I visited an agricultural equipment company that runs its own spraying crews and sells through dealers. It wants a battery-powered spraying quadcopter for fields that tractors can't enter or would rut. Volume is 20,000 a year.

**What it must do**
- Carry 70 L of liquid, 70 kg, at a take-off mass of 126 kg. That leaves 56 kg for the aircraft with its battery.
- Hover for at least 6 minutes with a full tank, and pull up at 1.5 g for a few seconds.
- Spray at least 25 L/min in total, in fine droplets.
- Survive a 3 g landing with a full tank.

**Handling**
- One person folds it by hand, without tools, to fit 1.4 x 1.4 m on a pickup bed and under 1.1 m high.
- It must refuse to take off with an arm not locked.
- Crews refill and change batteries every few minutes, so both jobs are done from above without tools. The tank must also drain and its filter come out without tools.
- The pilot needs to know how much liquid is left.

**What it must take**
The crews already own the battery packs: 52 V, 41 Ah, 14.7 kg, 370 x 160 mm in plan and 282 mm high with the handle. The plug overhangs one long side and points down. A pack gives 500 A, or 700 A for 10 s. It has a sprung latch at each end.

**Environment**
Pesticide, fertiliser, dust, mud and daily hosing down. Electronics must meet IP66.

**Our side**
We have the usual shops of a drone builder: machining, moulding, pressing, sheet metal, casting, printing, coating, circuit assembly and final assembly. Regular suppliers cover forgings, profiles, composites, rubber, springs, thermoformed and blown plastics, motors and sensors.

The designer's answer:

**What the numbers ask for**

At 126 kg each rotor lifts 126 x 9.81 / 4 = 309 N, so I use 310 N in hover and 465 N in a 1.5 g pull-up. The full tank with its pumps weighs about 750 N, or 2,250 N in a 3 g landing. The pack holds 52 x 41 = 2,130 Wh. If 85% of that is usable and the drives are 88% efficient, about 1,600 Wh reach the shafts. Six minutes of hover then allow 16 kW.

**Rotor size follows from hover time**

A 1,575 mm rotor should need about 17.6 N m at 1,900 rpm, which is 3.5 kW, or 14 kW for four. That gives 6.8 minutes. Hover power rises as diameter falls: 1,200 mm rotors would need 18.4 kW and last 5.2 minutes, which fails. Front and rear hubs stand about 1.6 m apart, so 1,575 mm is close to the largest disc that fits.

A geared motor would be lighter, but adds a gearbox to wash and service. I drive each hub directly from a 155 x 22 mm outer-rotor motor of 65 rpm/V, which is 0.147 N m/A. Hover takes 120 A in the phases. A pull-up needs about 26 N m at 2,330 rpm, or 177 A; the motor's peak is 35 N m. Two 6004 bearings carry the shaft.

**An open ladder instead of a centre plate**

Arms that meet at a centre plate give the shortest load path, but battery and tank must then stack above and below it. I use two side beams, joined by one crossbeam at the tail and one near the front. The tank hangs between them and the battery drops in crosswise ahead of it, so both are reached from above.

The beams are 25 x 64 mm extrusions in 6061-T6 with 2 mm walls. A side beam's lower flange is 14 mm thick, because the rear arm pulls sideways there. The corners that carry the arms are 7075-T6 forgings. Each rear arm puts about 213 N m into the beam's face in a pull-up. Two 6 mm dowels 50 mm apart take it as 4.3 kN each.

**Arms that pass each other when folded**

The arms reach 749 mm in front and 807 mm behind, but the pivots on one side are only about 670 mm apart. Folded at one height, the arms would collide. The front hinges therefore sit 181 mm above the rear ones. The front arms swing back into upper clips and the rear arms forward into lower ones.

The tubes are bought carbon, 52 mm outside with a 2 mm wall. Where the rear tube leaves its knuckle, 310 N x 745 mm / 3,780 mm3 = 61 MPa in hover and 92 MPa in a pull-up. Aluminium tubes of that size would add about 1.2 kg in all.

**A lock that reports when it is shut**

A threaded collar round the joint is simple, but takes several turns and shows no sign when loose. I use a steel lever whose cheeks hook over an 8 mm pin and pull 1 mm past centre. The arm closes on two adjustable screw heads, which set the preload, so play can be taken out at assembly. At 4.7 kN a screw, a 12 mm hardened pad keeps the cast knuckle at 42 MPa.

A sprung trigger in the lever's tip hooks behind a keeper. A proximity switch on the arm looks at the lever, so it reports only an arm that is home with its lever shut.

**Blades that fold and rock**

Each pair of blades rocks 4 degrees each way on a cross pin, against a rubber pad. A blade weighs about 0.32 kg, with a mass moment of 0.11 kg m about the shaft, so at 2,400 rpm it pulls 7 kN on its bolt. The clamps are forged 7075. The blades are solid PA6-GF30, moulded in two shots, because the 12.8 mm root would set with voids in one.

**Holding 70 L of liquid**

A blown HDPE tank with a 3.6 mm wall resists the chemicals and suits the volume. Four small pads under its shoulders would concentrate the weight. Two aluminium rails carry the shoulders over their whole length, each on two load cells, which also tell the pilot what is left. With an average of 188 N on each 150 mm of shoulder, 5.9 mm from the middle of a lower wall at its thinnest, 3.2 mm, bending is 6 x 188 x 5.9 / (150 x 3.2²) = 4.3 MPa. HDPE yields at about 23 MPa, and I allow a quarter of that for good. The rear carries about 1.14 times the average, which gives 4.9 MPa. Sun and the chemicals' surfactants weaken HDPE, so the supplier must show that the blown grade bears this when hot and wetted.

**From sump to droplets**

One pump on one 9 mm bore hose would push 25 L/min at 6.5 m/s. Two pumps, each feeding its own side, allow 15 L/min a side at 3.9 m/s. Their impellers are driven by magnets through a closed wall, so no shaft seal meets the chemicals. A screen protects both pumps. It comes out with a hand-turned cap, which is also the lowest point and the drain.

Fine nozzles clog. I use a spinning disc under each rear motor, where the downwash carries the spray. Throwing 15 L/min from a 47 mm radius at 4,200 rpm takes 0.25 kg/s x 0.047² x 440 = 0.24 N m.

**Power and electronics in the wet**

The nose is a drained fairing, not a sealed box. Inside it, the bus bars lie in a closed tray, the hub board is potted, and the flight computer has a gasketed case. Four 0.3 N/mm gel mounts under its 0.23 kg give 11.5 Hz, well below the 32 Hz of a rotor that hovers a full tank, and about half the 22 Hz with an empty one.

Speed controllers sit on the arms in finned, gasketed cases, close to their motors. Cables and rear hoses run through beam, hinge and tube. A slit rubber bush grips them level with the pivot, and loose turns in the tube pay out as the arm folds.

**Processes at 20,000 a year**

Electronics cases, knuckles, motor bases and bells are die-cast A380 with draft, and are machined only where other pieces seat or screw in. Nose shells, clips and pump parts are moulded. Beams and rails are sawn from extrusions, legs bent from tube, and gaskets die-cut. Stators with their magnet rings, bearings, carbon tubes, radars, cameras, valves and load cells are bought.

**Assembly and service**

Frame first, then landing gear, finished arms, nose, tank with its pumps, rotors and battery. The tank lifts out upward. The spray heads unscrew for cleaning, and a single bolt frees a blade.

**Check against the brief**

- 70 L: the tank is sized for it; to be tested by filling. 70 kg at 126 kg: missed, because of the empty mass.
- Empty mass 56 kg: missed. My estimate is about 61.6 kg, so at 126 kg it lifts only 64 kg of liquid. With all 70 kg, hover needs about 18.4 N m against 17.6 N m rated. Shedding 5.6 kg means working out motors, beams and castings anew; would 64 kg a flight serve the buyer's crews until then?
- Hover of 6 minutes with a full tank: missed until the 5.6 kg are saved, because take-off at 131.6 kg is refused; 6.4 minutes are estimated there. At 126 kg, with 64 kg of liquid, the estimate is 6.8 minutes, to be tested.
- 1.5 g pull-up: to be tested at 126 kg, where it takes an estimated 585 A, inside the pack's 10 s limit. Missed at 131.6 kg with a pack sagged to 46 V: each speed controller would then need about 169 A, and it bears 160 A. So the flight computer adds the liquid on the load cells to the aircraft's own empty mass, weighed after final assembly, and refuses take-off above 126 kg, where it is 169 x (126/131.6)^1.5 = 158 A. That is so close that the refusal must be tested, and the pull-up on a sagged pack too.
- 25 L/min in fine droplets: to be tested. The flow is sized for 30, but at 25 the disc motors' rated torque holds them to about 5,000 rpm, so droplets are coarser than at low flow. If they aren't fine enough, the discs need motors of more torque.
- Folded size: met, about 1.2 x 1.15 m and 967 mm high.
- Folding by hand: levers, triggers and clips need no tools; the clips' snap force is to be tested.
- No take-off unlocked: the switches are there; the interlock is to be tested.
- Refilling, battery change, draining and filter without tools: met, as the lid, its rubber cap, the pack's latches and the drain cap are all worked by hand, though about 30 mL stay in each pump.
- Liquid reading: the load cells are there; their error in flight is to be tested.
- 3 g landing: to be tested. The shoulder reaches about 14.8 MPa at the rear where it is 3.2 mm thick, and the rear load cells about 1.3 times their 50 kg rating. That is 1.3 x 50 = 65 kg; such cells commonly bear 150%, here 75 kg, unharmed, which their supplier must confirm. The legs' bending is not worked out, and must be before release, with that of their cast sockets.
- IP66: to be tested. The main motors need bearings with lips (6004-2RS) and impregnated windings; the parts list doesn't ask for either yet. Of the bought electronics it gives an IP rating only for the lamp and the lock sensors; the suppliers of the rest must confirm IP66.
- The crews' battery: it has guides, ledges and keepers for its latches, but the fit isn't shown. The guides leave 0.3 mm at each end and 0.5 mm at each side, so the spread of the crews' packs, and where their plugs and latches sit, must be measured and the guides and socket set to suit.
- 20,000 a year: the processes suit it; line capacity is not costed.

Two more trade-offs remain. With a 3 mm wall, the tank's shoulder would have only 0.07 mm to spare at the rear, where it carries most, before its lasting stress passes 5.75 MPa. Elsewhere the full tank's wall would reach an estimated 5.7 MPa. Blown walls vary more than that, so the wall is 3.6 mm, and there and at the shoulder 3.2 mm is the least thickness that passes, which gives 5.7 x (3/3.2)² = 5.0 MPa. Over about 1.07 m² of wall the added 0.6 mm costs 0.6 kg and 0.6 L, and leaves about 5 L to spare. Both the thickness as blown and the full tank's wall are to be tested.

And with four rotors, one failed motor brings the aircraft down. So the flight computer holds it inside a field cleared of people, and stops the other three motors within 0.5 s of such a failure. In a pull-up they can by then have pushed it 0.75 x 1.5 x 9.81 x 0.5 = 5.5 m/s faster. From 5 m/s and 3 m up, it then flies 10.5 x (0.5 + 0.78) = 13.4 m and slides 10.5² / (2 x 0.5 x 9.81) = 11.2 m, with a friction of 0.5. With an empty tank, at 61.6 kg, the same thrust would push it 126 / 61.6 = 2 times as hard, and it would need about 48 m. So the computer holds each motor to 1.5 times the thrust that hovers the mass of the moment. It works the distance out for each speed and height and stays that far inside the edge of the cleared ground, here 25 m. To spray the last rows, the crew clears as far beyond them. The motors' stop, their thrust limit and the distance are to be tested.

The model that follows doesn't have the saving of 5.6 kg, which waits for the buyer's answer.

design.py (build123d, millimetres) builds the pieces and their assembly, and ends with product, the parts list, where each made piece names the folder of its shop programs. Its other words: bodies: what moves as one, the first standing still; joins: how the copies of a body hold; joints: a tree, each at 0 in the pose drawn; stops: copies that meet at the end of a range; springs: their two ends; cables: drawn only; order: each copy with the way it comes from, and how far; show: about six seconds of the product at work; bends: pressed aside as the other moves; carries: the load of its use; yearly: how many are made in a year; spec: the ratings, loads, sizes and flows of such a product; drives: what moves each axis; tools: tool points with their payload; balances: it walks, flies, swims or balances. Part 1 of 6:

FILE: design.py
import math
from functools import cache
from itertools import combinations

from build123d import *


# ---------------------------------------------------------------- sizes
# Centre frame: two side beams fall toward the tail. Stations are measured along them, rows across them.
BEAM_W, BEAM_H, BEAM_WALL, BEAM_FLANGE = 25, 64, 2, 9  # wall and flange
BEAM_OUT, BEAM_Z, BEAM_SLOPE = 222, 520, 15.5
SIDE_FLANGE = 14  # a side beam's lower flange, which takes the rear arm's pull of 3.2 kN sideways to the tail
BEAM_IN, BEAM_X, BEAM_ROW = BEAM_OUT - BEAM_W, BEAM_OUT - BEAM_W / 2, (BEAM_H - BEAM_FLANGE) / 2
BEAM_FRONT, BEAM_REAR, CROSS_STATION = -488, 305, -372
CABLE_PORT, CABLE_PORTS = 30, [(-438, 4), (-403, 0)]
REAR_PORT, REAR_PORT_AT, LINER_L, SCREW_PAIR = 40, (263, 2.5), 5, 6
CORNER_DOWEL, CORNER_DOWELS = (6, 16), (204, 254)  # they take the rear arm's 213 N m in the beam's face as 4.3 kN of shear each
TUB_STATION, RIVET_NUT = -479, (7, 10, 1)  # where the nose's tub hangs on the side beams; the nut's hole, flange and its thickness
HOSE_STATION, HOSE_RISE, HOSE_SLEEVE = -20, 35, (19, 17, 54)  # where the hose climbs into the beam
CELL_STATIONS, CELL_H, CELL_PITCH, CELL_BUTTON = (-90, 130), 12, 24, (8, 2)
RAIL_L, RAIL_T, RAIL_LEG, RAIL_PLAY = 340, 4, (2.5, 24), 0.3  # the tank's shoulders lie on two rails, each on two load cells

# Arms. root: middle of the hinge face on the right side; hand: the side of the pivot; bolts: station and row of the corner's screws.
ARMS = {"front": dict(root=(280, -453, 646), azimuth=-27, slope=-6.7, hinge_roll=4, motor_roll=4, length=749, hand=1, phase=88,
                      flange=(-488, -358), steps=(9, 14), bolts=[(-470, 1), (-398, 1), (-456, -1), (-425, -1)]),
        "rear": dict(root=(271, 298, 465), azimuth=38.7, slope=8.8, hinge_roll=3.5, motor_roll=-4, length=807, hand=-1, phase=92,
                     flange=(188, 305), steps=(8.3, 8.3), bolts=[(243, 1), (256, 1), (195, -1), (238, -1), (274, -1)])}
TUBE_D, TUBE_WALL, TUBE_START, TUBE_PAST = 52, 2, 7, 22
PIVOT, LEVER_PIVOT, CATCH = (-26, 33), (-11, -38), (13, -39)  # the catch lies 1 past the lever's dead centre
PIVOT_D, LEVER_PIN_D, CATCH_D, HINGE_BORE = 10, 8, 8, 32
STOP_PIN_D, STOP_PIN_IN, STOP_PIN_PRESS, CATCH_PRESS = 6, 11, 0.02, 0.03
FACE_GAP, STOP_SCREWS = 0.5, [(-17, -19.5), (-17, 19.5)]  # the heads of two screws bridge the gap between the hinge faces and set the lock's preload
STOP_HEAD, STOP_L, SEAT_PAD = (10, 4), 12, (12, 2)  # each head bears on a hardened pad: 4.7 kN at most, 80 MPa on the steel and 42 on the casting
POWER_D, SIGNAL_D, HOSE_D = 7, 4, 12
# diameter of each lead, and its angle and radius where it crosses the hinge
LEADS = {"plus": (POWER_D, 200, 9.5), "minus": (POWER_D, 125, 9.5), "signal": (SIGNAL_D, 65, 11), "atomizer": (SIGNAL_D, 15, 11), "hose": (HOSE_D, -60, 7)}
CORNER_HALF, CORNER_FLANGE, LUG_IN, LUG_OUT, SLEEVE_D, SLEEVE_END = 27, 8, 28.05, 35, 60, 62
LEVER_IN, LEVER_OUT, LEVER_EDGE, LEVER_OPEN = 27.65, 32.5, -31, {"front": 21.5, "rear": 50}
TRIGGER, TRIGGER_OPEN, NOSE_IN, NOSE_OUT, SHROUD_Y, SHROUD_END = (72, -46), 24, 9.8, 14, -53, 96  # the safety catch in the lever's nose
KEEPER_Y, KEEPER_LIP, KEEPER_END, KEEPER_HALF, SENSOR_X = -40.5, 4, 76, 4, 43  # its keeper on the knuckle, and the lock sensor beside it
RIVET_D, RIVET_X, RIVET_ANGLE, PEG_D, PEG_X = 4.8, 44, 40, 8, -11  # rivets and pegs clock the knuckle and the motor on the tube
COLLAR_D, COLLAR_L, CLIP_X, CLIP_DROP, CLIP_W, CLIP_PITCH, CLIP_LEAN, CLIP_BITE = 58, 40, 315, 86, 26, 59.6, 4.5, 2
STOCK, FORGE_STOCK = 0.6, 1.2  # left on die-cast and on forged faces that are machined

# Motor mount and motor; heights from the tube's axis
MOTOR_CANT, MOUNT_IN, MOUNT_OUT, MOUNT_LOW, MOUNT_TOP, MOUNT_SLIT, MOUNT_BOSS = 4, -50, 45, -42, 60, 0.3, 22
MOUNT_BOLTS = [(x, z) for x in (-33, 31) for z in (-34, 38)]
MOTOR_BOLTS = [(x, y) for x in (-33, 33) for y in (-36, 36)]
CAP_SCREWS, CAP_END, CAP_PORT = [(-7.5, 27), (7.5, 27)], 82, 64
STATOR_D, STATOR_BORE, STATOR_H, STATOR_Z = 155, 110, 22, 72  # bore and height
SHAFT_D, BEARING_D, BEARING_W, BEARING_GAP = 20, 42, 12, 14  # 6004
BEARING_SEAT, JOURNAL_D, HUB_PRESS = BEARING_D - 0.02, SHAFT_D + 0.01, 0.05
BELL_BORE, BELL_LOW, BELL_DISC, BELL_TOP, FAN_D, FAN_SCREW_R = 166, 68, 101, 112, 190, 76
HUB_BOLTS = [(x, y) for x in (-18, 18) for y in (-22, 22)]

# Rotor; heights from the tube's axis
ROTOR_D, BLADE_BOLT_R, CONING, BLADE_Z, LUG_D = 1575, 42, 5.5, 166, 46
LUG_UP, LUG_DOWN, WASHER_T, PLATE_T, TEETER_Z, TEETER, DAMPER_T = 4.5, 8.5, 1.5, 7, 179, 4, 6
UPPER_Z, LOWER_Z = BLADE_Z + LUG_UP + WASHER_T, BLADE_Z - LUG_DOWN - WASHER_T
# station from the bolt, leading edge, trailing edge, height above and below the chord, pitch
BLADE = [(12, 19, -19, 3.5, 7.8, 0), (42, 22, -22, 3.5, 7.4, 0), (75, 26, -27, 4.4, 5.8, 3), (125, 29, -37, 6, 3.8, 10), (172, 30, -50, 7.2, 2.4, 18), (300, 29, -47, 7, 2.2, 15),
         (400, 29, -44, 6.6, 2, 12), (500, 28, -40, 5.7, 1.8, 10), (600, 27, -34, 4.6, 1.4, 8), (680, 23, -29, 3.4, 1, 7), (720, 17, -26, 2.5, 0.8, 7),
         (ROTOR_D / 2 - BLADE_BOLT_R, 8, -25, 1.6, 0.4, 7)]

# Speed controller, on the tube inboard of the motor
ESC_BACK, ESC_L, ESC_W, ESC_FLOOR, ESC_FLANGE, ESC_RIM, ESC_SEAM, ESC_INLET = 260, 170, 70, 46, 48.2, 50.4, 52, -64
ESC_BOARD, ESC_BOARD_T, VENT_PITCH = (142, 56), 2, 10.5
ESC_BOARD_SCREWS = [(x, y) for x in (-66, 66) for y in (-23.5, 23.5)]
ESC_LID_SCREWS = [(x, y) for x in (-77, 77) for y in (-25, 25)]
POWER_PINS, POWER_PIN_D, PHASE_X, TERMINAL = (-9.5, 9.5), 5, 64, (10, 7)  # the socket's pins and the phases' terminals
TERMINAL_PINS, TERMINAL_PIN_D = [(x, y) for x in (-3.5, 0, 3.5) for y in (-3.5, 0, 3.5) if x or y], 1.6
ESC_SOCKET, ESC_SOCKET_LOW, ESC_PLUG_LOW, ESC_WELL = (14, 30), 38, 28, (-54, -15, 26, 41)  # the well takes the parts under the board
SADDLE_SCREW, SADDLE_CLAMP, PHASES, PHASE_Z = (75, 38), (60, -33), (-12.5, 0, 12.5), 60

# Landing gear, in the plane of a leg loop: y along the aircraft, v up the leg from the floor
LEG_D, LEG_WALL, LEG_TRACK, LEG_SPLAY, SHOE_T = 28, 2, 272, 6.7, 3
FOOT_R, SKID_R, SKID_V, SKID_RISE = 70, 56, 84, 28
FOOT_Y, LEG_LEAN, BAR_V = {"front": -452, "rear": 332}, {"front": 12.4, "rear": 27.8}, {"front": 367, "rear": 247}
SOCKET_STOP, SOCKET_L, SOCKET_FLANGE = {"front": 14, "rear": 28}, {"front": 72, "rear": 80}, 6
SOCKET_STATIONS = {"front": (-445, -388), "rear": (214, 281)}
BAR_D, BAR_WALL, BAR_GAP, TEE_ANGLE, TEE_SLIT, TEE_SCREWS = 20, 1.5, 17, 6.3, 3, [(-22.5, 22), (-20.5, -21), (-46, 0)]
CLAMP_DROP, CLAMP_W, CLAMP_SLIT = 19, 12, 5

# Battery, 52 V 41 Ah
BATTERY_W, BATTERY_T, BATTERY_Y, BATTERY_LOW, BATTERY_TOP, PLUG_Z = 370, 160, -250, 458, 722, 692
GUIDE_HOLES = [(y, z) for y in (-40, 40) for z in (572, 607)]
BATTERY_PLAY, KEEPER_GAP, LATCH_ROOT, LATCH_Z, LATCH_BITE = 0.5, 0.3, 540, 621, 5
LATCH_PLAY, PLUG_GAP = (0.7, 1.6), 2  # the barb's room under the keeper, at its root and tip; the pack clears the socket, so that the ledges are its only seat

# Nose: half plans, and their facets (side of the plan, height at which the facet leaves it, lean from upright); half outlines of convex bodies
NOSE_SEAM, NOSE_WALL, NOSE_FLOOR, NOSE_ROOF, PEDESTAL_Z, NOSE_DRAFT = 662, 2.5, 566, 765, 769, 3
NOSE_PLAN = [(0, -591), (127, -578), (199, -551), (229, -498), (230, -378), (204, -343), (0, -343)]
EAR_PLAN = [(170, -540), (206, -540), (252, -517), (252, -503), (170, -503), (170, -540)]
COWL_FACETS = [(0, 692, 42), (1, 692, 50), (2, 692, 40), (3, 708, 30), (0, 712, 68), (3, 730, 70)]
TUB_FACETS = [(0, 618, -28), (1, 618, -45), (2, 622, -62), (3, 640, -60)]
PROW_TOP = [(73, -591, 720), (37, -621.3, 640), (88, -583, 640), (91, -572, 716), (98, -560, 640), (98, -520, 640), (92, -520, 716)]
PEDESTAL = [(102, -575, 677), (102, -546, 677), (71, -429, 677), (95, -571, PEDESTAL_Z), (95, -553, PEDESTAL_Z), (50, -440, PEDESTAL_Z)]
PROW_TUB = [(46.5, -617, 672), (50, -580, 576), (66, -566, 588), (88, -582, 672), (50, -530, 574), (88, -530, 672)]
RADAR_Y, RADAR_D, RADAR_BASE_H, RADOME_H, RADAR_SCREW_R = -502, 114, 40, {"front": 158, "rear": 96}, 30
POST, POST_Z, ROD_ANTENNA, ROD_SEAT, REAR_ANTENNA_X = (185, -446), 776, (161, -485), 590, 110
VISION_Z, VISION_SCREW_X, PILOT_Y, PILOT_SCREW_X = 751, 39, -532, 22
CHIN, CHIN_LOW, CHIN_DRAINS = (56, 87, -563, -542), 558, [(62, -551), (76, -555.5)]  # a hollow block on each side of the pilot camera
WELLS, BAND_SCREW, SEAM_X = [(100, -415), (-100, -415)], (168, 655), 178
ROOF_SEAM, PROW_SLOT, PROW_SLOT_DEPTH = (107, -530, -354), [(56, 676), (65, 676), (81, 712), (72, 712)], 1
TUB_SCREWS = [(x, row) for x in (-85, 85) for row in (-1, 1)]
DECK_Z, COMPUTER_Y, BUS_Y = 580, -514, -430
FLOOR_RIBS, RIB_T, RIB_DRAINS = (-66, -22, 22, 66), 2, [(x, -396) for x in (-44, 0, 44)]
GEL, GEL_SEAT, GEL_INSERT = (10, 10), 575, 5  # four mounts of 0.3 N/mm carry the 0.23 kg computer at 11.5 Hz, under the rotors' 21 to 63 Hz
HUB_LEGS, HUB_FOOT, HUB_FLOOR, HUB_Z = [(x, y) for x in (-75, 75) for y in (-33, 33)], 596, 624, 629.5  # the hub's tray bridges the computer
COMPUTER_FEET = [(x, y) for x in (-66, 66) for y in (-16, 16)]
COMPUTER_SCREWS = [(x, y) for x in (-52, 52) for y in (-28, 28)]
FLIGHT_PLUG, FLOOR_HOLE = (42, 0), (88, -394)
LINK, LINK_Z, LINK_PITCH = (-107, -500), 596, 66
BUS_FEET, BUS_ROW, ARM_STUDS, HUB_STUD, SPRAY_STUD = [(-78, 0), (78, 0)], 15, {"front": 56, "rear": 28}, -14, 14

# Tank, 70 L: half outlines of convex bodies with rounded edges
TANK_WALL, TANK_EDGE, TANK_SEAM, NECK_Y, NECK_D, NECK_TOP, SUMP_Z, SUMP_Y = 3.6, 18, 4, 138, 184, 851, 228, -134
TANK_BODIES = [
    [(105, 12, 803), (105, 250, 803), (196, -8, 781), (192, 262, 781), (240, 25, 741), (240, 232, 741), (185, 300, 741), (185, -160, 690), (240, -108, 682),
     (240, 232, 548), (185, 300, 548)],
    [(160, -146, 660), (191, -112, 660), (191, 215, 660), (155, 256, 660), (160, -146, 460), (191, -112, 460), (191, 215, 445), (155, 256, 408), (122, -146, 336), (150, -118, 336), (84, -146, 290), (100, -124, 290), (96, 62, 298)],
    [(88, -162, 452), (110, -134, 452), (110, 40, 452), (62, -180, SUMP_Z), (86, -177, 256), (104, -150, 256), (104, 15, 256), (62, -66, SUMP_Z), (74, 54, 300)]]
TANK_SCOOP = [(104, 8, 812), (104, -60, 860), (48, -66, 722), (48, -200, 690), (100, -200, 760)]
LID_D, LID_LOW, LID_TOP, SPOUT_D, SPOUT_TOP, VENT_R = 218, 826, 859, 86, 886, 73
LID_STARTS, LID_LEAD, THREAD_Z, THREAD_H, THREAD_LAND, THREAD_PLAY, THREAD_FLANK, NECK_TURN, RING_TURN = 4, 24, 838, 3, 1.8, 0.6, 20, 100, 84  # the ridges overlap by 2.4
OUTLET_HOLE, OUTLET_FLANGE, OUTLET_TUBE, SUMP_SEAL = 32, (46, 2), (30, 25, 12), (29, 3)  # the welded spigot and its O-ring
SUMP_SCREWS = [(x, y) for x in (-30, 30) for y in (-22, 22)]
METER_Z, METER_SCREW_X, LEVEL_Y = 400, 42, -42

# Pumps, back to back under the sump; heights along a pump's axis
PUMP_Z, VOLUTE_D, VOLUTE_IN, VOLUTE_OUT, OUTLET_AT, PUMP_SCREW_R, CAN_END = 178, 78, 44, 72, 58, 45, 100
PUMP_MOTOR_END, OUTLET_RISE, GASKET_T, GASKET_GAP = 144, 30, 2, 1.6
COUPLER_L, STEM_IN = 44, 21  # a 12 mm push-in union, and the length of stem that it takes

# Atomizers, under the rear motors; heights from the tube's axis
ATOMIZER_X, STALK_X, STALK_LOW, RING_LOW, HEAD_LOW, DISC_D, DISC_LOW, STEM_X = 0, -10, -222, -236, -256, 94, -277, 46
STALK_SCREW_R, STALK_BOLT_Y, VALVE_X, VALVE_Z = 21.5, 9, 46, -152
# height, inboard and outboard edge, half width, corner radius
STALK = [(MOUNT_LOW, -27, 8, 19, 16), (-88, -28, 10, 20, 17), (-132, -29, 29, 25, 22), (STALK_LOW, -31, 31, 31, 30)]


# ---------------------------------------------------------------- sketches and features
ADD, CUT, KEEP = Mode.ADD, Mode.SUBTRACT, Mode.INTERSECT
SIDE = Plane((0, 0, 0), (1, 0, 0), (0, -1, 0))  # sketch x, z; rises toward -y
END = Plane.YZ  # sketch y, z; rises toward +x


def sin(angle):
    return math.sin(math.radians(angle))


def cos(angle):
    return math.cos(math.radians(angle))


def tan(angle):
    return math.tan(math.radians(angle))


def ring(radius, count, start=0):
    """Places on a pitch circle."""
    return [(radius * cos(start + 360 * k / count), radius * sin(start + 360 * k / count)) for k in range(count)]


def both(points):
    """A half outline with its mirror image about the sketch's y axis."""
    return [*points, *[(-p[0], *p[1:]) for p in reversed(points) if p[0]]]


def turned_over(face):
    return -face if face.inner_wires() else Face(Wire([edge.reversed() for edge in reversed(face.outer_wire().order_edges())]))


def outline(points, radius=0):
    """A polygon with round corners; a third number is that corner's own radius."""
    corners = []
    for last, p, following in zip(points[-1:] + points, points, points[1:] + points[:1]):
        r, at = p[2] if len(p) > 2 else radius, Vector(p[:2])
        back, on = ((Vector(q[:2]) - at).normalized() for q in (last, following))
        lead = r / tan(back.get_angle(on) / 2) if r else 0
        corners.append((at + back * lead, at + on * lead, -back))
    edges = []
    for (start, end, way), following in zip(corners, corners[1:] + corners[:1]):
        edges += [Edge.make_tangent_arc(start, way, end)] if start != end else []
        edges += [Edge.make_line(end, following[0])] if end != following[0] else []
    face = Face(Wire(edges))
    return face if face.normal_at().Z > 0 else turned_over(face)


def rect(x0, x1, y0, y1, radius=0):
    return outline([(x0, y0), (x1, y0), (x1, y1), (x0, y1)], radius)


def discs(d, *places):
    with BuildSketch(mode=Mode.PRIVATE) as s:
        with Locations(*(places or [(0, 0)])):
            Circle(d / 2)
    return s.sketch


def spokes(sketch, count, start=0):
    """A circular pattern of the sketch."""
    return Sketch([face.rotate(Axis.Z, start + 360 * k / count) for k in range(count) for face in sketch.faces()])


def slots(length, width, places, angle=0):
    with BuildSketch(mode=Mode.PRIVATE) as s:
        with Locations(*places):
            SlotOverall(length, width, rotation=angle)
    return s.sketch


def bars(length, width, places):
    """Fins that lie along y."""
    return Sketch([rect(x - width / 2, x + width / 2, -length / 2, length / 2) for x in places])


def belt(*circles):
    """The outline of a belt laid round circles (x, y, radius)."""
    outermost = [max(circles, key=lambda c: c[0] * cos(a / 2) + c[1] * sin(a / 2) + c[2]) for a in range(720)]
    circles = [c for c, last in zip(outermost, outermost[-1:] + outermost) if c != last]

    def touch(a, b):
        angle = math.atan2(b[1] - a[1], b[0] - a[0]) - math.acos((a[2] - b[2]) / math.dist(a[:2], b[:2]))
        return [Vector(c[0] + c[2] * math.cos(angle), c[1] + c[2] * math.sin(angle)) for c in (a, b)]
    runs = [touch(a, b) for a, b in zip(circles, circles[1:] + circles[:1])]
    arcs = [Edge.make_tangent_arc(a[1], a[1] - a[0], b[0]) for a, b in zip(runs, runs[1:] + runs[:1])]
    return Face(Wire([edge for run, arc in zip(runs, arcs) for edge in (Edge.make_line(*run), arc)]))


def pad(sketch, z0, z1, draft=1.0, on=Plane.XY, mode=ADD):
    """Draws the sketch from height z0 to z1, narrowing by the draft angle."""
    way = math.copysign(1, z1 - z0)
    faces = [(face if face.normal_at().Z * way > 0 else turned_over(face)).moved(on.location * Pos(0, 0, z0)) for face in sketch.faces()]
    return extrude(faces, abs(z1 - z0), on.z_dir * way, taper=draft, mode=mode)


def pocket(sketch, z0, z1, draft=1.0, on=Plane.XY):
    pad(sketch, z0, z1, draft, on, CUT)


def holes(d, places, z0, z1, on=Plane.XY):
    pad(discs(d, *places), z0, z1, 0, on, CUT)


def turned(profile, on=Plane.XY, mode=ADD, radius=0):
    """Revolves an outline of (radius, height) about the plane's normal."""
    section = outline(profile, radius).moved(on.location * Plane.XZ.location)
    return revolve(section, Axis(on.origin, on.z_dir), mode=mode)


@cache
def facets(points):
    """The planes (outward normal, distance) of the convex body that the points span."""
    planes = {}
    for a, b, c in combinations(points, 3):
        u, v = ([q - p for p, q in zip(a, other)] for other in (b, c))
        n = [u[k - 2] * v[k - 1] - u[k - 1] * v[k - 2] for k in range(3)]
        depth = [n[0] * (x - a[0]) + n[1] * (y - a[1]) + n[2] * (z - a[2]) for x, y, z in points]
        if any(n) and (min(depth) > -1e-6 or max(depth) < 1e-6):
            normal = Vector(n).normalized() * (1 if max(depth) < 1e-6 else -1)
            planes[tuple(round(k, 6) for k in normal)] = normal, normal.dot(Vector(a))
    return list(planes.values())


def leaning(plan, rows, low, high, side=1):
    """The planes that lean in from the sides of a plan, between a floor and a roof."""
    planes = [(Vector(0, 0, -1), -low), (Vector(0, 0, 1), high)]
    for k, z, lean in rows:
        out = Vector(plan[k + 1][1] - plan[k][1], plan[k][0] - plan[k + 1][0]).normalized() * cos(lean) + Vector(0, 0, sin(lean))
        planes.append((Vector(side * out.X, out.Y, out.Z), out.dot(Vector(*plan[k], z))))
    return planes


def bounded(planes, wall=0.0, radius=0.0):
    """The convex body behind the planes, less a wall, with its edges rounded."""
    body = Solid.make_box(4000, 4000, 4000, Plane((-2000, -2000, -2000)))
    for n, distance in planes:
        body = body.split(Plane(n * (distance - max(wall, radius)), z_dir=n), Keep.BOTTOM)
    return body.offset_3d([], radius - wall) if radius else body


def faceted(points, wall=0.0, radius=0.0):
    return bounded(facets(tuple(points)), wall, radius)


def half_space(plane):
    """All that lies on the side of the plane to which its normal points."""
    return Solid.make_box(3000, 3000, 1500, Plane(plane.from_local_coords((-1500, -1500, 0)), plane.x_dir, plane.z_dir))


def facing(point, way):
    return Location(Plane(Vector(point), z_dir=Vector(way)))


def spot(place, *point):
    return (place * Pos(*point)).position


def heading(place, *way):
    return spot(place, *way) - place.position


PITCH = {3: 0.5, 4: 0.7, 5: 0.8, 6: 1.0, 8: 1.25, 12: 1.75}


def drilled(at, along, d, depth, **more):
    return dict(at=tuple(Vector(at)), along=tuple(Vector(along).normalized()), d=d, depth=depth, **more)


def reamed(at, along, d, depth):
    return drilled(at, along, round(d - 0.3, 1), depth + 3, ream=d)


def tapped(at, along, size, length):
    return drilled(at, along, size - PITCH[size], length + 3 * PITCH[size], tap=size, tap_depth=length)


def drill(plan):
    """Cuts a list of drilled, reamed and tapped holes."""
    cutters = []
    for h in plan:
        r, plane = h.get("ream", h["d"]) / 2, Plane(h["at"], z_dir=h["along"])
        mouth = [(h["tap"] / 2, -1), (h["tap"] / 2, h["tap_depth"]), (r, h["tap_depth"])] if "tap" in h else [(r, -1)]
        cutters.append(turned([(0, -1), *mouth, (r, h["depth"]), (0, h["depth"] + r / tan(59))], plane, Mode.PRIVATE))
    add(cutters, mode=CUT)


def screws(plan, grip):
    """Where the screws of these holes sit, over work of that thickness."""
    return [facing(Vector(h["at"]) - Vector(h["along"]) * grip, -Vector(h["along"])) for h in plan]


def mirrored(piece):
    with BuildPart() as p:
        add(piece)
        mirror(about=Plane.XZ, mode=Mode.REPLACE)
    return p.part


# ---------------------------------------------------------------- places
ENDS, SIDES = ("front", "rear"), (1, -1)
FOUR = [(end, side) for end in ENDS for side in SIDES]
BEAM = Pos(0, 0, BEAM_Z) * Rot(-BEAM_SLOPE, 0, 0)
MOTOR = Rot(0, MOTOR_CANT, 0)
FLIP = Rot(180, 0, 0)


def across(place, side):
    """A place on the right side, or its mirror image on the left with y turned round."""
    flip = lambda v: Vector(side * v.X, v.Y, v.Z)
    return Location(Plane(flip(place.position), flip(heading(place, 1, 0, 0)), flip(heading(place, 0, 0, 1))))


def arm_root(end, side, roll):
    a = ARMS[end]
    return across(Pos(a["root"]) * Rot(0, 0, a["azimuth"]) * Rot(0, -a["slope"], 0) * Rot(a[roll], 0, 0), side)


def hinge(end, side=1):
    return arm_root(end, side, "hinge_roll")


def knuckle_place(end, side=1):
    return hinge(end, side) * (FLIP if ARMS[end]["hand"] * side < 0 else Pos())


def pin_place(end, side, point):
    return hinge(end, side) * Pos(point[0], point[1] * ARMS[end]["hand"] * side)


def arm_tip(end, side=1):
    return arm_root(end, side, "motor_roll") * Pos(ARMS[end]["length"], 0, 0)


def folded(end, angle):
    return knuckle_place(end) * Pos(PIVOT) * Rot(0, 0, angle) * Pos(-Vector(PIVOT))


def stowed(end):
    """The fold angle, and how far out on the tube the collar sits, at which the arm lies in its clip."""
    angle, out, hand = 120.0, 180.0, ARMS[end]["hand"]
    for _ in range(30):
        place = folded(end, angle) * Pos(out, 0, 0)
        way = heading(place, 1, 0, 0)
        foot = place.position - Vector(0, -way.Z, way.Y).normalized() * CLIP_DROP
        out -= hand * spot(BEAM.inverse(), foot).Z / sin(23)
        angle += math.degrees((place.position.X - CLIP_X) / (out - PIVOT[0]))
    return angle, out


FOLD, COLLAR_AT = ({end: stowed(end)[k] for end in ENDS} for k in (0, 1))


def clip_place(end, side=1):
    place = folded(end, FOLD[end]) * Pos(COLLAR_AT[end], 0, 0)
    way = heading(place, 1, 0, 0)
    return across(Location(Plane(place.position, (1, 0, 0), Vector(0, -way.Z, way.Y))), side)


def leg_place(side=1):
    """The plane of a leg loop: x along the aircraft, y up the leg."""
    return Location(Plane((side * LEG_TRACK, 0, 0), (0, 1, 0), (cos(LEG_SPLAY), 0, side * sin(LEG_SPLAY))))


FOOT_V = SHOE_T + LEG_D / 2 + FOOT_R
OUTWARD = {"front": -1, "rear": 1}


def leg_way(end):
    return Vector(-OUTWARD[end] * sin(LEG_LEAN[end]), cos(LEG_LEAN[end]))


def leg_point(end, v):
    """Where a leg's axis passes the height v, in its own plane."""
    knee = Vector(FOOT_Y[end] + OUTWARD[end] * FOOT_R * cos(LEG_LEAN[end]), FOOT_V + FOOT_R * sin(LEG_LEAN[end]))
    return knee + leg_way(end) * ((v - knee.Y) / cos(LEG_LEAN[end]))


def leg_top(end):
    """Where a leg's axis meets the underside of the side beam, in its own plane."""
    gap = [spot(BEAM.inverse() * leg_place(), leg_point(end, v)).Z + BEAM_H / 2 for v in (0, 100)]
    return leg_point(end, 100 * gap[0] / (gap[0] - gap[1]))


def socket_place(end, side=1):
    up = heading(leg_place(), leg_way(end))
    return across(Location(Plane(spot(leg_place(), leg_top(end)), heading(leg_place(), 0, 0, 1), up)), side)


def bar_place(end):
    """The middle of a crossbar: x along it, y up the legs."""
    joint, up = spot(leg_place(), leg_point(end, BAR_V[end])), heading(leg_place(), leg_way(end))
    return Location(Plane((0, joint.Y, joint.Z), (1, 0, 0), (0, -up.Z, up.Y)))


BAR_HALF = {end: spot(leg_place(), leg_point(end, BAR_V[end])).X for end in ENDS}


def tee_place(end, side):
    """x outward along the crossbar, y up; the tee follows its leg's own splay."""
    splay = math.degrees(math.asin(-heading(leg_place(), leg_way(end)).X))
    return bar_place(end) * (Pos() if side > 0 else Rot(0, 180, 0)) * Pos(BAR_HALF[end], 0, 0) * Rot(0, 0, splay - TEE_ANGLE)


# ---------------------------------------------------------------- centre frame
def beam_section(lower=BEAM_FLANGE):
    room = rect(BEAM_WALL - BEAM_W / 2, BEAM_W / 2 - BEAM_WALL, lower - BEAM_H / 2, BEAM_H / 2 - BEAM_FLANGE, 3)
    return rect(-BEAM_W / 2, BEAM_W / 2, -BEAM_H / 2, BEAM_H / 2, 1.5) - room


CLIP_FOOT = BEAM_OUT - CLIP_X
CLIP_HOLES = [drilled((CLIP_FOOT + 4.4, 0, -CLIP_DROP + z), (-1, 0, 0), 5.5, 6) for z in (-CLIP_PITCH / 2, CLIP_PITCH / 2)]


def clip_screws(end, side):
    return [clip_place(end, side) * s for s in screws(CLIP_HOLES, 0)]


def guide_screws(side):
    return [facing((side * (BEAM_IN - 3.5), BATTERY_Y + y, z), (-side, 0, 0)) for y, z in GUIDE_HOLES if (y > 0) == (z > 590)]


END_SCREWS = [(side * SCREW_PAIR, row * BEAM_ROW) for side in SIDES for row in SIDES]  # in the end of a beam
TAIL_SCREWS = [(side * 8, row * BEAM_ROW) for side in SIDES for row in SIDES]
TAIL_DOWEL, TAIL_DOWEL_IN, DOWEL_PRESS = 6, 12, 0.02  # two in each side beam's end take the rear arm's 210 N m as 3.8 kN of shear each
DOWEL_PLAY = 0.1  # in the rear crossbeam and the rear corners, so that any of them goes onto any beam's pair of dowels
SIDE_ROW = (SIDE_FLANGE - BEAM_H) / 2
HOSE_WAY = Plane((0, HOSE_STATION, SIDE_ROW), (1, 0, 0), (0, cos(HOSE_RISE), sin(HOSE_RISE))).offset(-HOSE_SLEEVE[2] / 2)


def side_beam_holes():
    face = lambda station, z: (-BEAM_W / 2, station, z)
    fittings = [spot(BEAM.inverse(), p.position) for p in (*clip_screws("front", 1), *clip_screws("rear", 1), *guide_screws(1))]
    threads = [(p.Y, p.Z) for p in fittings] + [(s + d, BEAM_ROW) for s in CELL_STATIONS for d in (-CELL_PITCH / 2, CELL_PITCH / 2)]
    clear = [(s, row * BEAM_ROW) for end in ENDS for s, row in ARMS[end]["bolts"]] + [(CROSS_STATION + s, z) for s, z in END_SCREWS]
    return [*[drilled(face(*p), (1, 0, 0), CABLE_PORT, BEAM_W + 2) for p in CABLE_PORTS], drilled(face(*REAR_PORT_AT), (1, 0, 0), REAR_PORT, BEAM_W + 2),
            drilled(HOSE_WAY.origin, HOSE_WAY.z_dir, HOSE_SLEEVE[0], HOSE_SLEEVE[2]),
            *[drilled(face(*p), (1, 0, 0), 5.5, BEAM_W + 2) for p in clear], drilled(face(TUB_STATION, 0), (1, 0, 0), RIVET_NUT[0], BEAM_W + 2),
            *[reamed(face(s, SIDE_ROW), (1, 0, 0), CORNER_DOWEL[0] - DOWEL_PRESS, BEAM_W) for s in CORNER_DOWELS],
            *[tapped(face(*p), (1, 0, 0), 5, BEAM_W + 2) for p in threads],
            *[tapped((0, s, -BEAM_H / 2), (0, 0, 1), 5, SIDE_FLANGE + 2) for s in (*SOCKET_STATIONS["front"], SOCKET_STATIONS["rear"][0])],
            drilled((0, SOCKET_STATIONS["rear"][1], BEAM_H / 2), (0, 0, -1), 5.5, BEAM_H + 2),
            *[tapped((x, BEAM_REAR, z), (0, -1, 0), 5, 12) for x, z in TAIL_SCREWS],
            *[reamed((0, BEAM_REAR, row * BEAM_ROW), (0, -1, 0), TAIL_DOWEL - DOWEL_PRESS, TAIL_DOWEL_IN) for row in SIDES]]


def make_side_beam():
    with BuildPart() as p:
        pad(beam_section(SIDE_FLANGE), -BEAM_REAR, -BEAM_FRONT, 0, SIDE)
        drill(side_beam_holes())
    return p.part


PLUG_SCREW_X = 46
CROSS_ENDS = [tapped((side * BEAM_IN, y, z), (-side, 0, 0), 5, 14) for side in SIDES for y, z in END_SCREWS]
CROSS_TUB = [tapped((x, -BEAM_W / 2, row * BEAM_ROW), (0, 1, 0), 5, 12) for x, row in TUB_SCREWS]
CROSS_PLUG = [tapped((side * PLUG_SCREW_X, 0, BEAM_H / 2), (0, 0, -1), 5, BEAM_FLANGE + 2) for side in SIDES]
TAIL_HOLES = [drilled((side * BEAM_X + x, BEAM_W / 2, z), (0, -1, 0), 5.5, BEAM_W + 2) for side in SIDES for x, z in TAIL_SCREWS]
TAIL_DOWELS = [reamed((side * BEAM_X, -BEAM_W / 2, row * BEAM_ROW), (0, 1, 0), TAIL_DOWEL + DOWEL_PLAY, TAIL_DOWEL_IN + 1) for side in SIDES for row in SIDES]
TAIL_PORTS = [drilled((side * (BEAM_X - 3), -BEAM_W / 2, 0), (0, 1, 0), 16, 4) for side in SIDES]
TAIL_ANTENNAS = [tapped((side * REAR_ANTENNA_X, 0, -BEAM_H / 2), (0, 0, 1), 6, BEAM_FLANGE + 2) for side in SIDES]
CROSS, TAIL = BEAM * Pos(0, CROSS_STATION, 0), BEAM * Pos(0, BEAM_REAR + BEAM_W / 2, 0)


def make_front_crossbeam():
    with BuildPart() as p:
        pad(beam_section(), -BEAM_IN, BEAM_IN, 0, END)
        drill(CROSS_ENDS + CROSS_TUB + CROSS_PLUG)
    return p.part


def make_rear_crossbeam():
    with BuildPart() as p:
        pad(beam_section(), -BEAM_OUT, BEAM_OUT, 0, END)
        drill(TAIL_HOLES + TAIL_DOWELS + TAIL_PORTS + TAIL_ANTENNAS)
    return p.part


def corner_seat(end):
    """The side beam's outer face in the corner's own frame, the angle at which the forging is drawn off it, and where it crosses that line."""
    seat = knuckle_place(end).inverse() * BEAM * Pos(BEAM_OUT, 0, 0)
    out = heading(seat, 1, 0, 0)
    return seat, math.degrees(math.atan2(out.Y, out.X)), seat.position.dot(out) / math.hypot(out.X, out.Y)


STOP_PIN = tuple(Vector(LEVER_PIVOT) + Vector(-7, LEVER_EDGE - LEVER_PIVOT[1] + STOP_PIN_D / 2).rotate(Axis.Z, -LEVER_OPEN["front"]))[:2]  # keeps a front lever off the nose


def corner_holes(end):
    seat = corner_seat(end)[0]
    out = heading(seat, 1, 0, 0)
    front = [*[drilled(spot(seat, 0, CROSS_STATION + s, z), out, 5.5, 10) for s, z in END_SCREWS],
             *[reamed((*STOP_PIN, way * CORNER_HALF), (0, 0, -way), STOP_PIN_D - STOP_PIN_PRESS, STOP_PIN_IN) for way in SIDES]]
    rear = [reamed(spot(seat, 0, s, SIDE_ROW), out, CORNER_DOWEL[0] + DOWEL_PLAY, CORNER_FLANGE) for s in CORNER_DOWELS]
    stops = [hole for y, z in STOP_SCREWS for hole in (drilled((-FACE_GAP, y, z), (-1, 0, 0), STOP_HEAD[0] + 1, STOP_HEAD[1]), tapped((-FACE_GAP, y, z), (-1, 0, 0), 6, STOP_HEAD[1] + STOP_L + 1))]
    return [drilled((0, 0, 0), (-1, 0, 0), HINGE_BORE, 90), reamed((*PIVOT, CORNER_HALF), (0, 0, -1), PIVOT_D + 2, 2 * CORNER_HALF), reamed((*LEVER_PIVOT, CORNER_HALF), (0, 0, -1), LEVER_PIN_D, 2 * CORNER_HALF),
            *(front if end == "front" else rear), *[tapped(spot(seat, 0, s, row * BEAM_ROW), out, 5, 12) for s, row in ARMS[end]["bolts"]], *stops]


def corner(end, machined=True):
    """The fixed half of an arm's hinge, a forging; the arm closes on x = 0."""
    seat, angle, back = corner_seat(end)
    draw, reach = Plane(Rot(0, 0, angle)), 90
    behind = lambda x, y, r: (x - reach * cos(angle), y - reach * sin(angle), r + reach * sin(3))
    barrel, ear = (*PIVOT, 13), (*LEVER_PIVOT, 8.5)
    tip, half = 24 * sin(angle) + 3, CORNER_HALF + FORGE_STOCK
    with BuildPart() as p:
        pad(belt(ear, (FORGE_STOCK - 2, -34, 2), (FORGE_STOCK - 2, 23, 2), barrel, behind(*barrel), behind(*ear)), -40, 40, 0)
        flare = half + 120 * tan(3)
        pad(outline([(tip, -half), (tip, half), (tip - 120, flare), (tip - 120, -flare)]), -90, 90, 0, Plane(draw.location * SIDE.location), KEEP)
        face = Plane(seat * END.location)
        add(half_space(face), mode=KEEP)
        pad(rect(*ARMS[end]["flange"], -BEAM_H / 2 + 0.2, BEAM_H / 2 + 2, 4), 0, CORNER_FLANGE, 6, face)
        if end == "front":
            pad(slots(15 + 2 * SCREW_PAIR, 15, [(CROSS_STATION, -BEAM_ROW)]), 0, CORNER_FLANGE, 6, face)
        if machined:
            add(half_space(END.offset(-FACE_GAP)), mode=CUT)
            for way, step in zip(SIDES, ARMS[end]["steps"]):
                pad(rect(back + step, 40, -200, 200), way * CORNER_HALF, way * 90, 0, draw, CUT)
            drill(corner_holes(end))
    return p.part


def make_front_corner_right():
    return corner("front")


def make_front_corner_left():
    return mirrored(corner("front"))


def make_rear_corner_right():
    return corner("rear")


def make_rear_corner_left():
    return mirrored(corner("rear"))


BUSH_T, BUSH_SLIT = 8, 1.5


def crossing(lead):
    angle, radius = LEADS[lead][1:]
    return radius * cos(angle), radius * sin(angle)


def lead_bush_plan():
    with BuildSketch(mode=Mode.PRIVATE) as s:
        Circle(HINGE_BORE / 2 + 0.3)
        for lead, (d, angle, radius) in LEADS.items():
            add([discs(d + 0.2, crossing(lead)), rect(radius, HINGE_BORE, -BUSH_SLIT / 2, BUSH_SLIT / 2).rotate(Axis.Z, angle)], mode=CUT)
    return s.sketch


def make_lead_bush():
    """Slit to go over the finished leads. It grips them level with the pivot, so that a folded arm bends the hose round the pivot at R36"""
    with BuildPart() as p:
        pad(lead_bush_plan(), 0, BUSH_T, 0)
    return p.part


def make_arm_clip(machined=True):
    """Takes the collar of a folded arm; its jaws face the way it swings in, and close 2 a side behind the rubber."""
    seat, back = COLLAR_D / 2, -CLIP_W / 2
    low = -CLIP_DROP - CLIP_PITCH / 2 - 8
    throat = seat - CLIP_BITE
    mouth = discs(COLLAR_D) + outline([(0, -throat), (12, -throat), (21, -seat - 2), (21, seat + 2), (12, throat), (0, throat)])
    jaws = outline([(18, -seat - 2.6, 1), (18, seat + 2.6, 1), (-13, seat + 4.8, 20), (-seat - 4.6, 12, 20), (-seat - 4.6, -12, 20), (-13, -seat - 4.8, 20)])
    strut = outline([(-seat - 2, 6.5), (CLIP_FOOT, -42, 5), (CLIP_FOOT, low, 1), (CLIP_FOOT + 4.5, low, 1), (CLIP_FOOT + 4.5, -43.5, 1.5), (-seat - 2, 1)])
    web = outline([(17, -37, 2), (17, 37, 2), (-15, 43, 12), (-37, 29, 12), (-48, -1), (CLIP_FOOT + 1, -41), (CLIP_FOOT + 1, low + 1), (CLIP_FOOT + 10, low + 1, 2), (-56, -62, 20), (-14, -43, 12)])
    with BuildPart() as p:
        pad(web, back, back + 3.5, 1, SIDE)
        pad(jaws.rotate(Axis.Z, -CLIP_LEAN), back, -back, 0.6, SIDE)
        pad(strut, back, -back, 0.6, SIDE)
        pocket(mouth.rotate(Axis.Z, -CLIP_LEAN), -back, back, 0.6, SIDE)
        if machined:
            drill(CLIP_HOLES)
    return p.part


def guide_place(side):
    return Location(Plane((side * BEAM_IN, BATTERY_Y, 0), (0, -side, 0), (-side, 0, 0)))

def make_battery_guide():
    """Flared lips and ribs steer the battery down onto the ledge, and its latch catches under the keeper between the ribs."""
    half, play, flare = BATTERY_T / 2 + BATTERY_PLAY, BEAM_IN - BATTERY_W / 2, 6.3
    lip = [(0, 562), (3.2, 562), (3.2, 621), (flare + 1.8, 630), (flare + 1.8, 634), (flare, 634), (0, 622.5)]
    with BuildPart() as p:
        pad(outline(both([(44, BATTERY_LOW - 5), (44, 528), (half + 4.5, 556), (half + 4.5, 612), (half + 9, 626), (half + 9, 636)]), 3), 0, 3.5)
        pad(rect(-40, 40, BATTERY_LOW - 4.2, BATTERY_LOW + 0.1), 3, 34, 0.6)
        pad(rect(-26, 26, LATCH_Z, LATCH_Z + 3), 3, play - KEEPER_GAP, 0.6)
        for side in SIDES:
            pad(outline([(side * (half + out), z) for out, z in lip]), 3, 26, 0.6)
            pad(rect(side * 25, side * 27.6, BATTERY_LOW - 1, 632), 3, play - 0.3)
            pad(outline([(626, play), (633, play), (633, 4)]), side * 22, side * 31, 0, END, CUT)
        holes(5.5, GUIDE_HOLES, -1, 4)
    return p.part


# ---------------------------------------------------------------- landing gear
def socket_seat(end):
    return socket_place(end).inverse() * BEAM * Pos(BEAM_X, 0, -BEAM_H / 2)


def socket_radius(end, z):
    return 18.5 + (z + SOCKET_L[end]) * tan(1.3)


def socket_holes(end):
    seat, z = socket_seat(end), 14 - SOCKET_L[end]
    down, (first, last) = heading(seat, 0, 0, -1), (spot(seat, 0, s, 0) for s in SOCKET_STATIONS[end])
    r = socket_radius(end, z)
    return [drilled(first, down, 5.5, 9), drilled(last, down, 5.5, 9) if end == "front" else tapped(last, down, 5, 9),
            drilled((r, 0, z), (-1, 0, 0), 5.5, 2 * r + 1)]


def leg_socket(end, machined=True):
    seat, length, stop = socket_seat(end), SOCKET_L[end], SOCKET_STOP[end]
    first, last = (spot(seat, 0, s, -SOCKET_FLANGE / 2) for s in SOCKET_STATIONS[end])
    hub = (0, 0, socket_radius(end, 40) + 2)
    with BuildPart() as p:
        pad(belt((first.X, first.Y, 12), (last.X, last.Y, 12), hub), 45, -45, 1.5)
        add(half_space(Plane(seat * Pos(0, 0, -SOCKET_FLANGE))), mode=KEEP)
        turned([(0, -length), (socket_radius(end, -length), -length, 1), (socket_radius(end, 40), 40), (0, 40)])
        add(half_space(Plane(seat)), mode=CUT)
        mouth = LEG_D / 2 + 0.05 + (length - stop) * tan(0.6)
        turned([(0, -length), (mouth + 0.8, -length), (mouth, 1 - length), (LEG_D / 2 + 0.05, -stop), (13.1, -stop), (12.3, 40), (0, 40)], mode=CUT)
        if machined:
            drill(socket_holes(end))
    return p.part


def make_front_socket_right():
    return leg_socket("front")


def make_front_socket_left():
    return mirrored(leg_socket("front"))


def make_rear_socket_right():
    return leg_socket("rear")


def make_rear_socket_left():
    return mirrored(leg_socket("rear"))


def leg_run(end):
    """Half a leg loop: its end, the foot's arc, the rise and the arc into the skid."""
    inward = -OUTWARD[end]
    toe = Vector(FOOT_Y[end] + inward * FOOT_R * sin(SKID_RISE), FOOT_V - FOOT_R * cos(SKID_RISE))
    crest = Vector(toe.X + inward * (SKID_V - toe.Y) / tan(SKID_RISE), SKID_V)
    rise, lead = (crest - toe).normalized(), SKID_R * tan(SKID_RISE / 2)
    return [leg_top(end) - leg_way(end) * SOCKET_STOP[end], leg_point(end, FOOT_V + FOOT_R * sin(LEG_LEAN[end])), toe, crest - rise * lead, crest + Vector(inward * lead, 0)]


LEG_HOLES = [drilled(leg_top(end) - leg_way(end) * (SOCKET_L[end] - 14) + Vector(0, 0, LEG_D / 2), (0, 0, -1), 5.5, LEG_D + 2) for end in ENDS]


def make_leg():
    front, rear = leg_run("front"), leg_run("rear")
    with BuildPart() as p:
        with BuildLine() as path:
            for top, knee, toe, crest, skid in (front, rear):
                Line(top, knee)
                TangentArc(knee, toe, tangent=knee - top)
                Line(toe, crest)
                TangentArc(crest, skid, tangent=crest - toe)
            Line(front[-1], rear[-1])
        with BuildSketch(Plane(front[0], z_dir=-leg_way("front"))):
            Circle(LEG_D / 2)
            Circle(LEG_D / 2 - LEG_WALL, mode=CUT)
        sweep(path=path.wire())
        drill(LEG_HOLES)
    return p.part


def make_foot_shoe():
    """A wearing shoe under the lowest point of a foot; the origin lies on the tube's axis there."""
    centre = Plane((0, FOOT_R, 0), (1, 0, 0), (0, 0, 1))
    with BuildPart() as p:
        with Locations(centre):
            Torus(FOOT_R, LEG_D / 2 + SHOE_T)
            Torus(FOOT_R, LEG_D / 2 + 0.05, mode=CUT)
        pad(rect(-17, 17, -25, 25), 0, 20, 3, SIDE, KEEP)
    return p.part


def crossbar_holes(end):
    return [drilled((side * (BAR_HALF[end] + TEE_SCREWS[2][0]), 0, BAR_D / 2), (0, 0, -1), 5, BAR_D + 2) for side in SIDES]


def crossbar(end):
    with BuildPart() as p:
        pad(discs(BAR_D) - discs(BAR_D - 2 * BAR_WALL), BAR_GAP - BAR_HALF[end], BAR_HALF[end] - BAR_GAP, 0, END)
        drill(crossbar_holes(end))
    return p.part


def make_front_crossbar():
    return crossbar("front")


def make_rear_crossbar():
    return crossbar("rear")


TEE_BOSS, TEE_HALF, TEE_END = (7, 7, 14), 30, -55
TEE_LEG = Plane((0, 0, 0), z_dir=(-sin(TEE_ANGLE), cos(TEE_ANGLE), 0))


TEE_BORE = [drilled((TEE_END, 0, 0), (1, 0, 0), BAR_D + 0.75, 46)]


def tee_cores():
    """The two halves of the leg's bore, and the slit with the core of the crossbar's bore, which is drawn square to the leg."""
    mouth = LEG_D / 2 + TEE_HALF * tan(0.6)
    halves = [turned([(0, 0), (LEG_D / 2, 0), (mouth, way * TEE_HALF), (mouth, way * 70), (0, way * 70)], TEE_LEG, Mode.PRIVATE) for way in SIDES]
    square = Plane(Pos(-33, 0, 0) * Rot(0, 0, TEE_ANGLE) * END.location)
    with BuildPart() as slit:
        pad(slots(18.6, 15.6, [(0, 0)], 90), -50, 30, 0.55, square)
        pad(rect(-45, 45, -TEE_SLIT / 2 - 0.8, TEE_SLIT / 2 + 0.8), -50, 33, 0.55, square)
        add(halves, mode=CUT)
    return *halves, slit.part


def make_tee(machined=True):
    """A slit collar on the leg, with a socket for the crossbar."""
    with BuildPart() as p:
        pad(outline([(-8, 28), (-26, 27.5, 4), (-42, 8), (-42, -8), (-24, -26.5, 4), (-4, -27)]), 0, 5.2)
        for place, height in zip(TEE_SCREWS, TEE_BOSS):
            pad(discs(8.6, place), 0, height)
        mirror(about=Plane.XY)
        turned([(0, -TEE_HALF), (17.2, 0.5 - TEE_HALF), (17.2, TEE_HALF - 0.5), (0, TEE_HALF)], TEE_LEG)
        turned([(0, TEE_END), (12.8, TEE_END + 0.4), (12.8, 0), (0, 0)], END)
        add(tee_cores(), mode=CUT)
        for way in SIDES:
            pocket(discs(4.9, *TEE_SCREWS), way * 15, 0, 0.8)
        if machined:
            drill(TEE_BORE)
    return p.part


CLAMP_LEG = 7
CLAMP_HOLE = [drilled((0, -CLAMP_LEG, -CLAMP_DROP), (0, 1, 0), 4.5, 2 * CLAMP_LEG + 2)]


def make_bar_clamp(machined=True):
    """A slit collar that hangs the lamp or the rear radar from a crossbar."""
    with BuildPart() as p:
        pad(discs(BAR_D + 8), 0, CLAMP_W / 2, 0.6, END)
        pad(rect(-CLAMP_LEG, CLAMP_LEG, -CLAMP_DROP - 6, 0, 2), 0, CLAMP_W / 2, 0.6, END)
        pocket(discs(BAR_D + 0.13), CLAMP_W / 2, 0, 0.6, END)
        pocket(rect(-CLAMP_SLIT / 2, CLAMP_SLIT / 2, -40, 0), 0, CLAMP_W, 0, END)
        mirror(about=Plane.YZ)
        if machined:
            drill(CLAMP_HOLE)
    return p.part


# ---------------------------------------------------------------- arm and hinge
TUBE_SEAT, PAD_SEAT = TUBE_D + 0.2, SEAT_PAD[0] + 0.2  # the bond lines
SENSOR_LEAD_X, SENSOR_SCREW_X = SENSOR_X - 6, SENSOR_X + 5
RIVET_WAYS = [Vector(0, cos(RIVET_ANGLE), way * sin(RIVET_ANGLE)) for way in SIDES]
RIVET_HOLES = [drilled(Vector(RIVET_X, 0, 0) - way * SLEEVE_D / 2, way, RIVET_D + 0.1, 8) for way in RIVET_WAYS]
SENSOR_LEAD, SENSOR_THREAD = drilled((SENSOR_LEAD_X, KEEPER_Y, 0), (0, 1, 0), 3, 19), tapped((SENSOR_SCREW_X, KEEPER_Y, 0), (0, 1, 0), 3, 7)
KNUCKLE_HOLES = [reamed((*PIVOT, LUG_OUT), (0, 0, -1), PIVOT_D, 2 * LUG_OUT), reamed((*CATCH, CORNER_HALF), (0, 0, -1), CATCH_D - CATCH_PRESS, 2 * CORNER_HALF), *RIVET_HOLES, SENSOR_LEAD, SENSOR_THREAD]


def knuckle_cores(machined):
    """The fork, and the cable way with the tube's seat."""
    gap, seat = (LUG_IN, TUBE_SEAT / 2) if machined else (LUG_IN - 0.8, TUBE_SEAT / 2 - 0.9)
    face, taper = (0, 0) if machined else (-STOCK, tan(0.8))
    with BuildPart() as fork:
        pad(outline([(face, -gap), (face, gap), (-80, gap + 80 * taper), (-80, -gap - 80 * taper)]), -60, 60, 0, SIDE)
    with BuildPart() as bore:
        mouth = seat + (SLEEVE_END - TUBE_START) * taper
        turned([(0, -1), (17.7, -1), (18, TUBE_START), (seat, TUBE_START), (mouth, SLEEVE_END - 0.8), (mouth + 0.8, SLEEVE_END), (mouth + 0.8, 120), (0, 120)], END)
    return fork.part, bore.part


def make_knuckle(machined=True):
    """The moving half of an arm's hinge, bonded and riveted onto the tube; a rib on its sleeve carries the lock sensor and ends in the trigger's keeper."""
    with BuildPart() as p:
        pad(belt((*PIVOT, 13), (1, -23, 4), (28, -11, 5), (28, 13, 5), (4, 27, 4)), 0, LUG_OUT)
        pocket(outline([(6, -21), (28, -9.5), (28, -1.5), (6, -1.5)]), LUG_OUT, 0)
        pocket(outline([(6, 2), (28, 2), (28, 12), (6, 25.5)]), LUG_OUT, 0)
        pocket(outline([(1, -16), (1, 24), (-16, 22)], 2), LUG_OUT, LUG_OUT - 2.5, 10)
        pad(discs(15, CATCH), 0, CORNER_HALF)
        pad(outline([(-2, -36), (8, -42), (10, -37), (6, -33, 3), (6, 0), (-2, 0)]), 0, CORNER_HALF)
        pad(outline([(14.5, -35), (19, -41), (30, -14), (24.5, -13)]), 0, CORNER_HALF)  # braces the catch pin's boss out to both ends, where the lever pulls
        lip = KEEPER_Y + KEEPER_LIP
        pad(outline([(26, -29), (32, KEEPER_Y), (KEEPER_END - 1.5, KEEPER_Y), (KEEPER_END, KEEPER_Y + 1.5), (KEEPER_END, lip), (66, lip, 2), (SLEEVE_END - 1, -30), (SLEEVE_END - 1, -29)]), 0, KEEPER_HALF)
        if not machined:
            pocket(discs(6.4, CATCH), CORNER_HALF, 1.5)
        mirror(about=Plane.XY)
        turned([(0, -1), (SLEEVE_D / 2, -1), (SLEEVE_D / 2, SLEEVE_END - 6), (SLEEVE_D / 2 + 1, SLEEVE_END - 5), (SLEEVE_D / 2 + 1, SLEEVE_END - 0.2), (0, SLEEVE_END + 0.3)], END)
        add(knuckle_cores(machined), mode=CUT)
        if machined:
            holes(PAD_SEAT, STOP_SCREWS, -1, SEAT_PAD[1], END)
            drill(KNUCKLE_HOLES)
    return p.part


def make_seat_pad():
    with BuildPart() as p:
        pad(discs(SEAT_PAD[0]), 0, SEAT_PAD[1], 0)
    return p.part


LEVER_HOLE = [reamed((*LEVER_PIVOT, LEVER_OUT), (0, 0, -1), LEVER_PIN_D + 0.1, 2 * LEVER_OUT), drilled((*TRIGGER, NOSE_OUT), (0, 0, -1), 4.1, 2 * NOSE_OUT + 2)]
TRIGGER_SPRING, SPRING_X, SPRING_SEAT, TRIGGER_BACK = (6.5, 0.6, 15.5), TRIGGER[0] + 11, 1, 4  # diameter, wire and free length: 4 N shut, 9 N open
SPRING_L = TRIGGER[1] + TRIGGER_BACK - SHROUD_Y + SPRING_SEAT


def lever_room():
    """Between the cheeks, behind the web."""
    rise = (LEVER_PIVOT[1] - LEVER_EDGE) * -tan(0.6)
    with BuildPart() as p:
        pad(outline(both([(LEVER_IN + rise, -30), (LEVER_IN + rise, 26), (NOSE_IN, 62), (NOSE_IN, SHROUD_END + 10)])), 0, 30, 0.6, Plane((0, LEVER_EDGE, 0), (0, 0, -1), (0, -1, 0)))
        pad(outline([(-40, -70), (2, -70), (3, -48.5), (54, -48.5), (61, SHROUD_Y), (125, SHROUD_Y), (125, -20), (-40, -20)]), -40, 40, 0, mode=KEEP)
        pad(discs(TRIGGER_SPRING[0] + 0.7, (SPRING_X, 0)), -SHROUD_Y - 1, SPRING_SEAT - SHROUD_Y, 3, SIDE)
    return p.part


def hook_slot():
    hook, floor = CATCH[0] + CATCH_D / 2, CATCH[1] - CATCH_D / 2
    return pad(outline([(hook + 1.5, LEVER_EDGE + 1), (hook + 0.05, LEVER_EDGE - 3), (hook, floor, 3.9), (hook - 8.6, floor, 3.9), (hook - 12, LEVER_EDGE + 1)]), -40, 40, 0, mode=Mode.PRIVATE)


def make_lock_lever(machined=True):
    """A steel channel whose cheeks hook over the catch pin and draw the arm onto the stop screws; at 1.5 kN of preload it takes 80 N to open."""
    rise = (LEVER_PIVOT[1] - LEVER_EDGE) * -tan(0.6)
    x, y = LEVER_PIVOT
    with BuildPart() as p:
        pad(outline(both([(LEVER_OUT + rise - 0.06, -25), (LEVER_OUT + rise - 0.06, 28), (NOSE_OUT, 64), (NOSE_OUT, SHROUD_END + 4)])), 0, 30, 0.6, Plane((0, LEVER_EDGE, 0), (0, 0, -1), (0, -1, 0)))
        pad(outline([(x - 8, -20), (x - 7.4, y - 7, 7), (-3, y - 7.5), (3, -52), (53, -52, 6), (60, SHROUD_Y - 3.5, 6), (SHROUD_END - 0.1, SHROUD_Y - 3.5, 2), (SHROUD_END + 0.9, -20)]), -40, 40, 0, mode=KEEP)
        add([lever_room(), hook_slot()], mode=CUT)
        if machined:
            drill(LEVER_HOLE)
    return p.part


def make_trigger():
    """The lever's tip and safety catch. A spring holds its hook behind the keeper; a finger under its tail swings the hook clear and then pulls the lever open."""
    nose, lip, back = SHROUD_Y - TRIGGER[1], KEEPER_END - TRIGGER[0], TRIGGER_BACK
    hook = KEEPER_Y + KEEPER_LIP - TRIGGER[1] + 1.1
    with BuildPart() as p:
        pad(belt((0, 0, 5), (-7, nose + 1.5, 1.5)), 0, NOSE_IN - 0.4, 0.6)
        pad(outline([(1, 0), (4.5, -1), (6.5, back), (24, back), (34, -3, 5), (55, -5, 1.5), (56, -1, 1.5), (35, 1, 8), (25.3, back + 4, 4), (9, back + 4, 2), (9, hook + 6, 1), (0.5, hook + 1.2), (0.5, hook),
                     (lip + 0.6, hook), (lip + 0.6, back + 0.5)]), 0, NOSE_IN - 0.4, 0.6)
        pocket(discs(4.2), NOSE_IN - 0.4, 0, 0.6)
        mirror(about=Plane.XY)
        pad(discs(4.8, (SPRING_X - TRIGGER[0], 0)), -back - 1, 2.5 - back, 8, SIDE)
    return p.part


def make_trigger_spring():
    d, wire, _ = TRIGGER_SPRING
    with BuildPart() as p:
        pad(discs(d) - discs(d - 2 * wire), 0, SPRING_L, 0)
    return p.part


STUD_D = 3
COLLAR_HOLE = [drilled((0, -COLLAR_D / 2, 0), (0, 1, 0), STUD_D, 6)]


def arm_tube(end):
    """Rolled carbon tube, bought cut and drilled for either hand. A glass ply at both ends keeps the carbon off the aluminium"""
    length = ARMS[end]["length"]
    with BuildPart() as p:
        pad(discs(TUBE_D) - discs(TUBE_D - 2 * TUBE_WALL), TUBE_START, length + TUBE_PAST, 0, END)
        pad(slots(34, 25, [(length - ESC_BACK + ESC_INLET, 0)]), 0, 30, 0, mode=CUT)
        holes(PEG_D + 0.1, [(length + PEG_X, 0)], -30, 30, SIDE)
        holes(STUD_D, [(round(COLLAR_AT[end]), 0)], -30, 30, SIDE)
        for side in SIDES:
            knuckle = arm_root(end, side, "motor_roll").inverse() * knuckle_place(end, side)
            drill([{**h, "at": spot(knuckle, h["at"]), "along": heading(knuckle, h["along"])} for h in (*RIVET_HOLES, SENSOR_LEAD)])
    return p.part
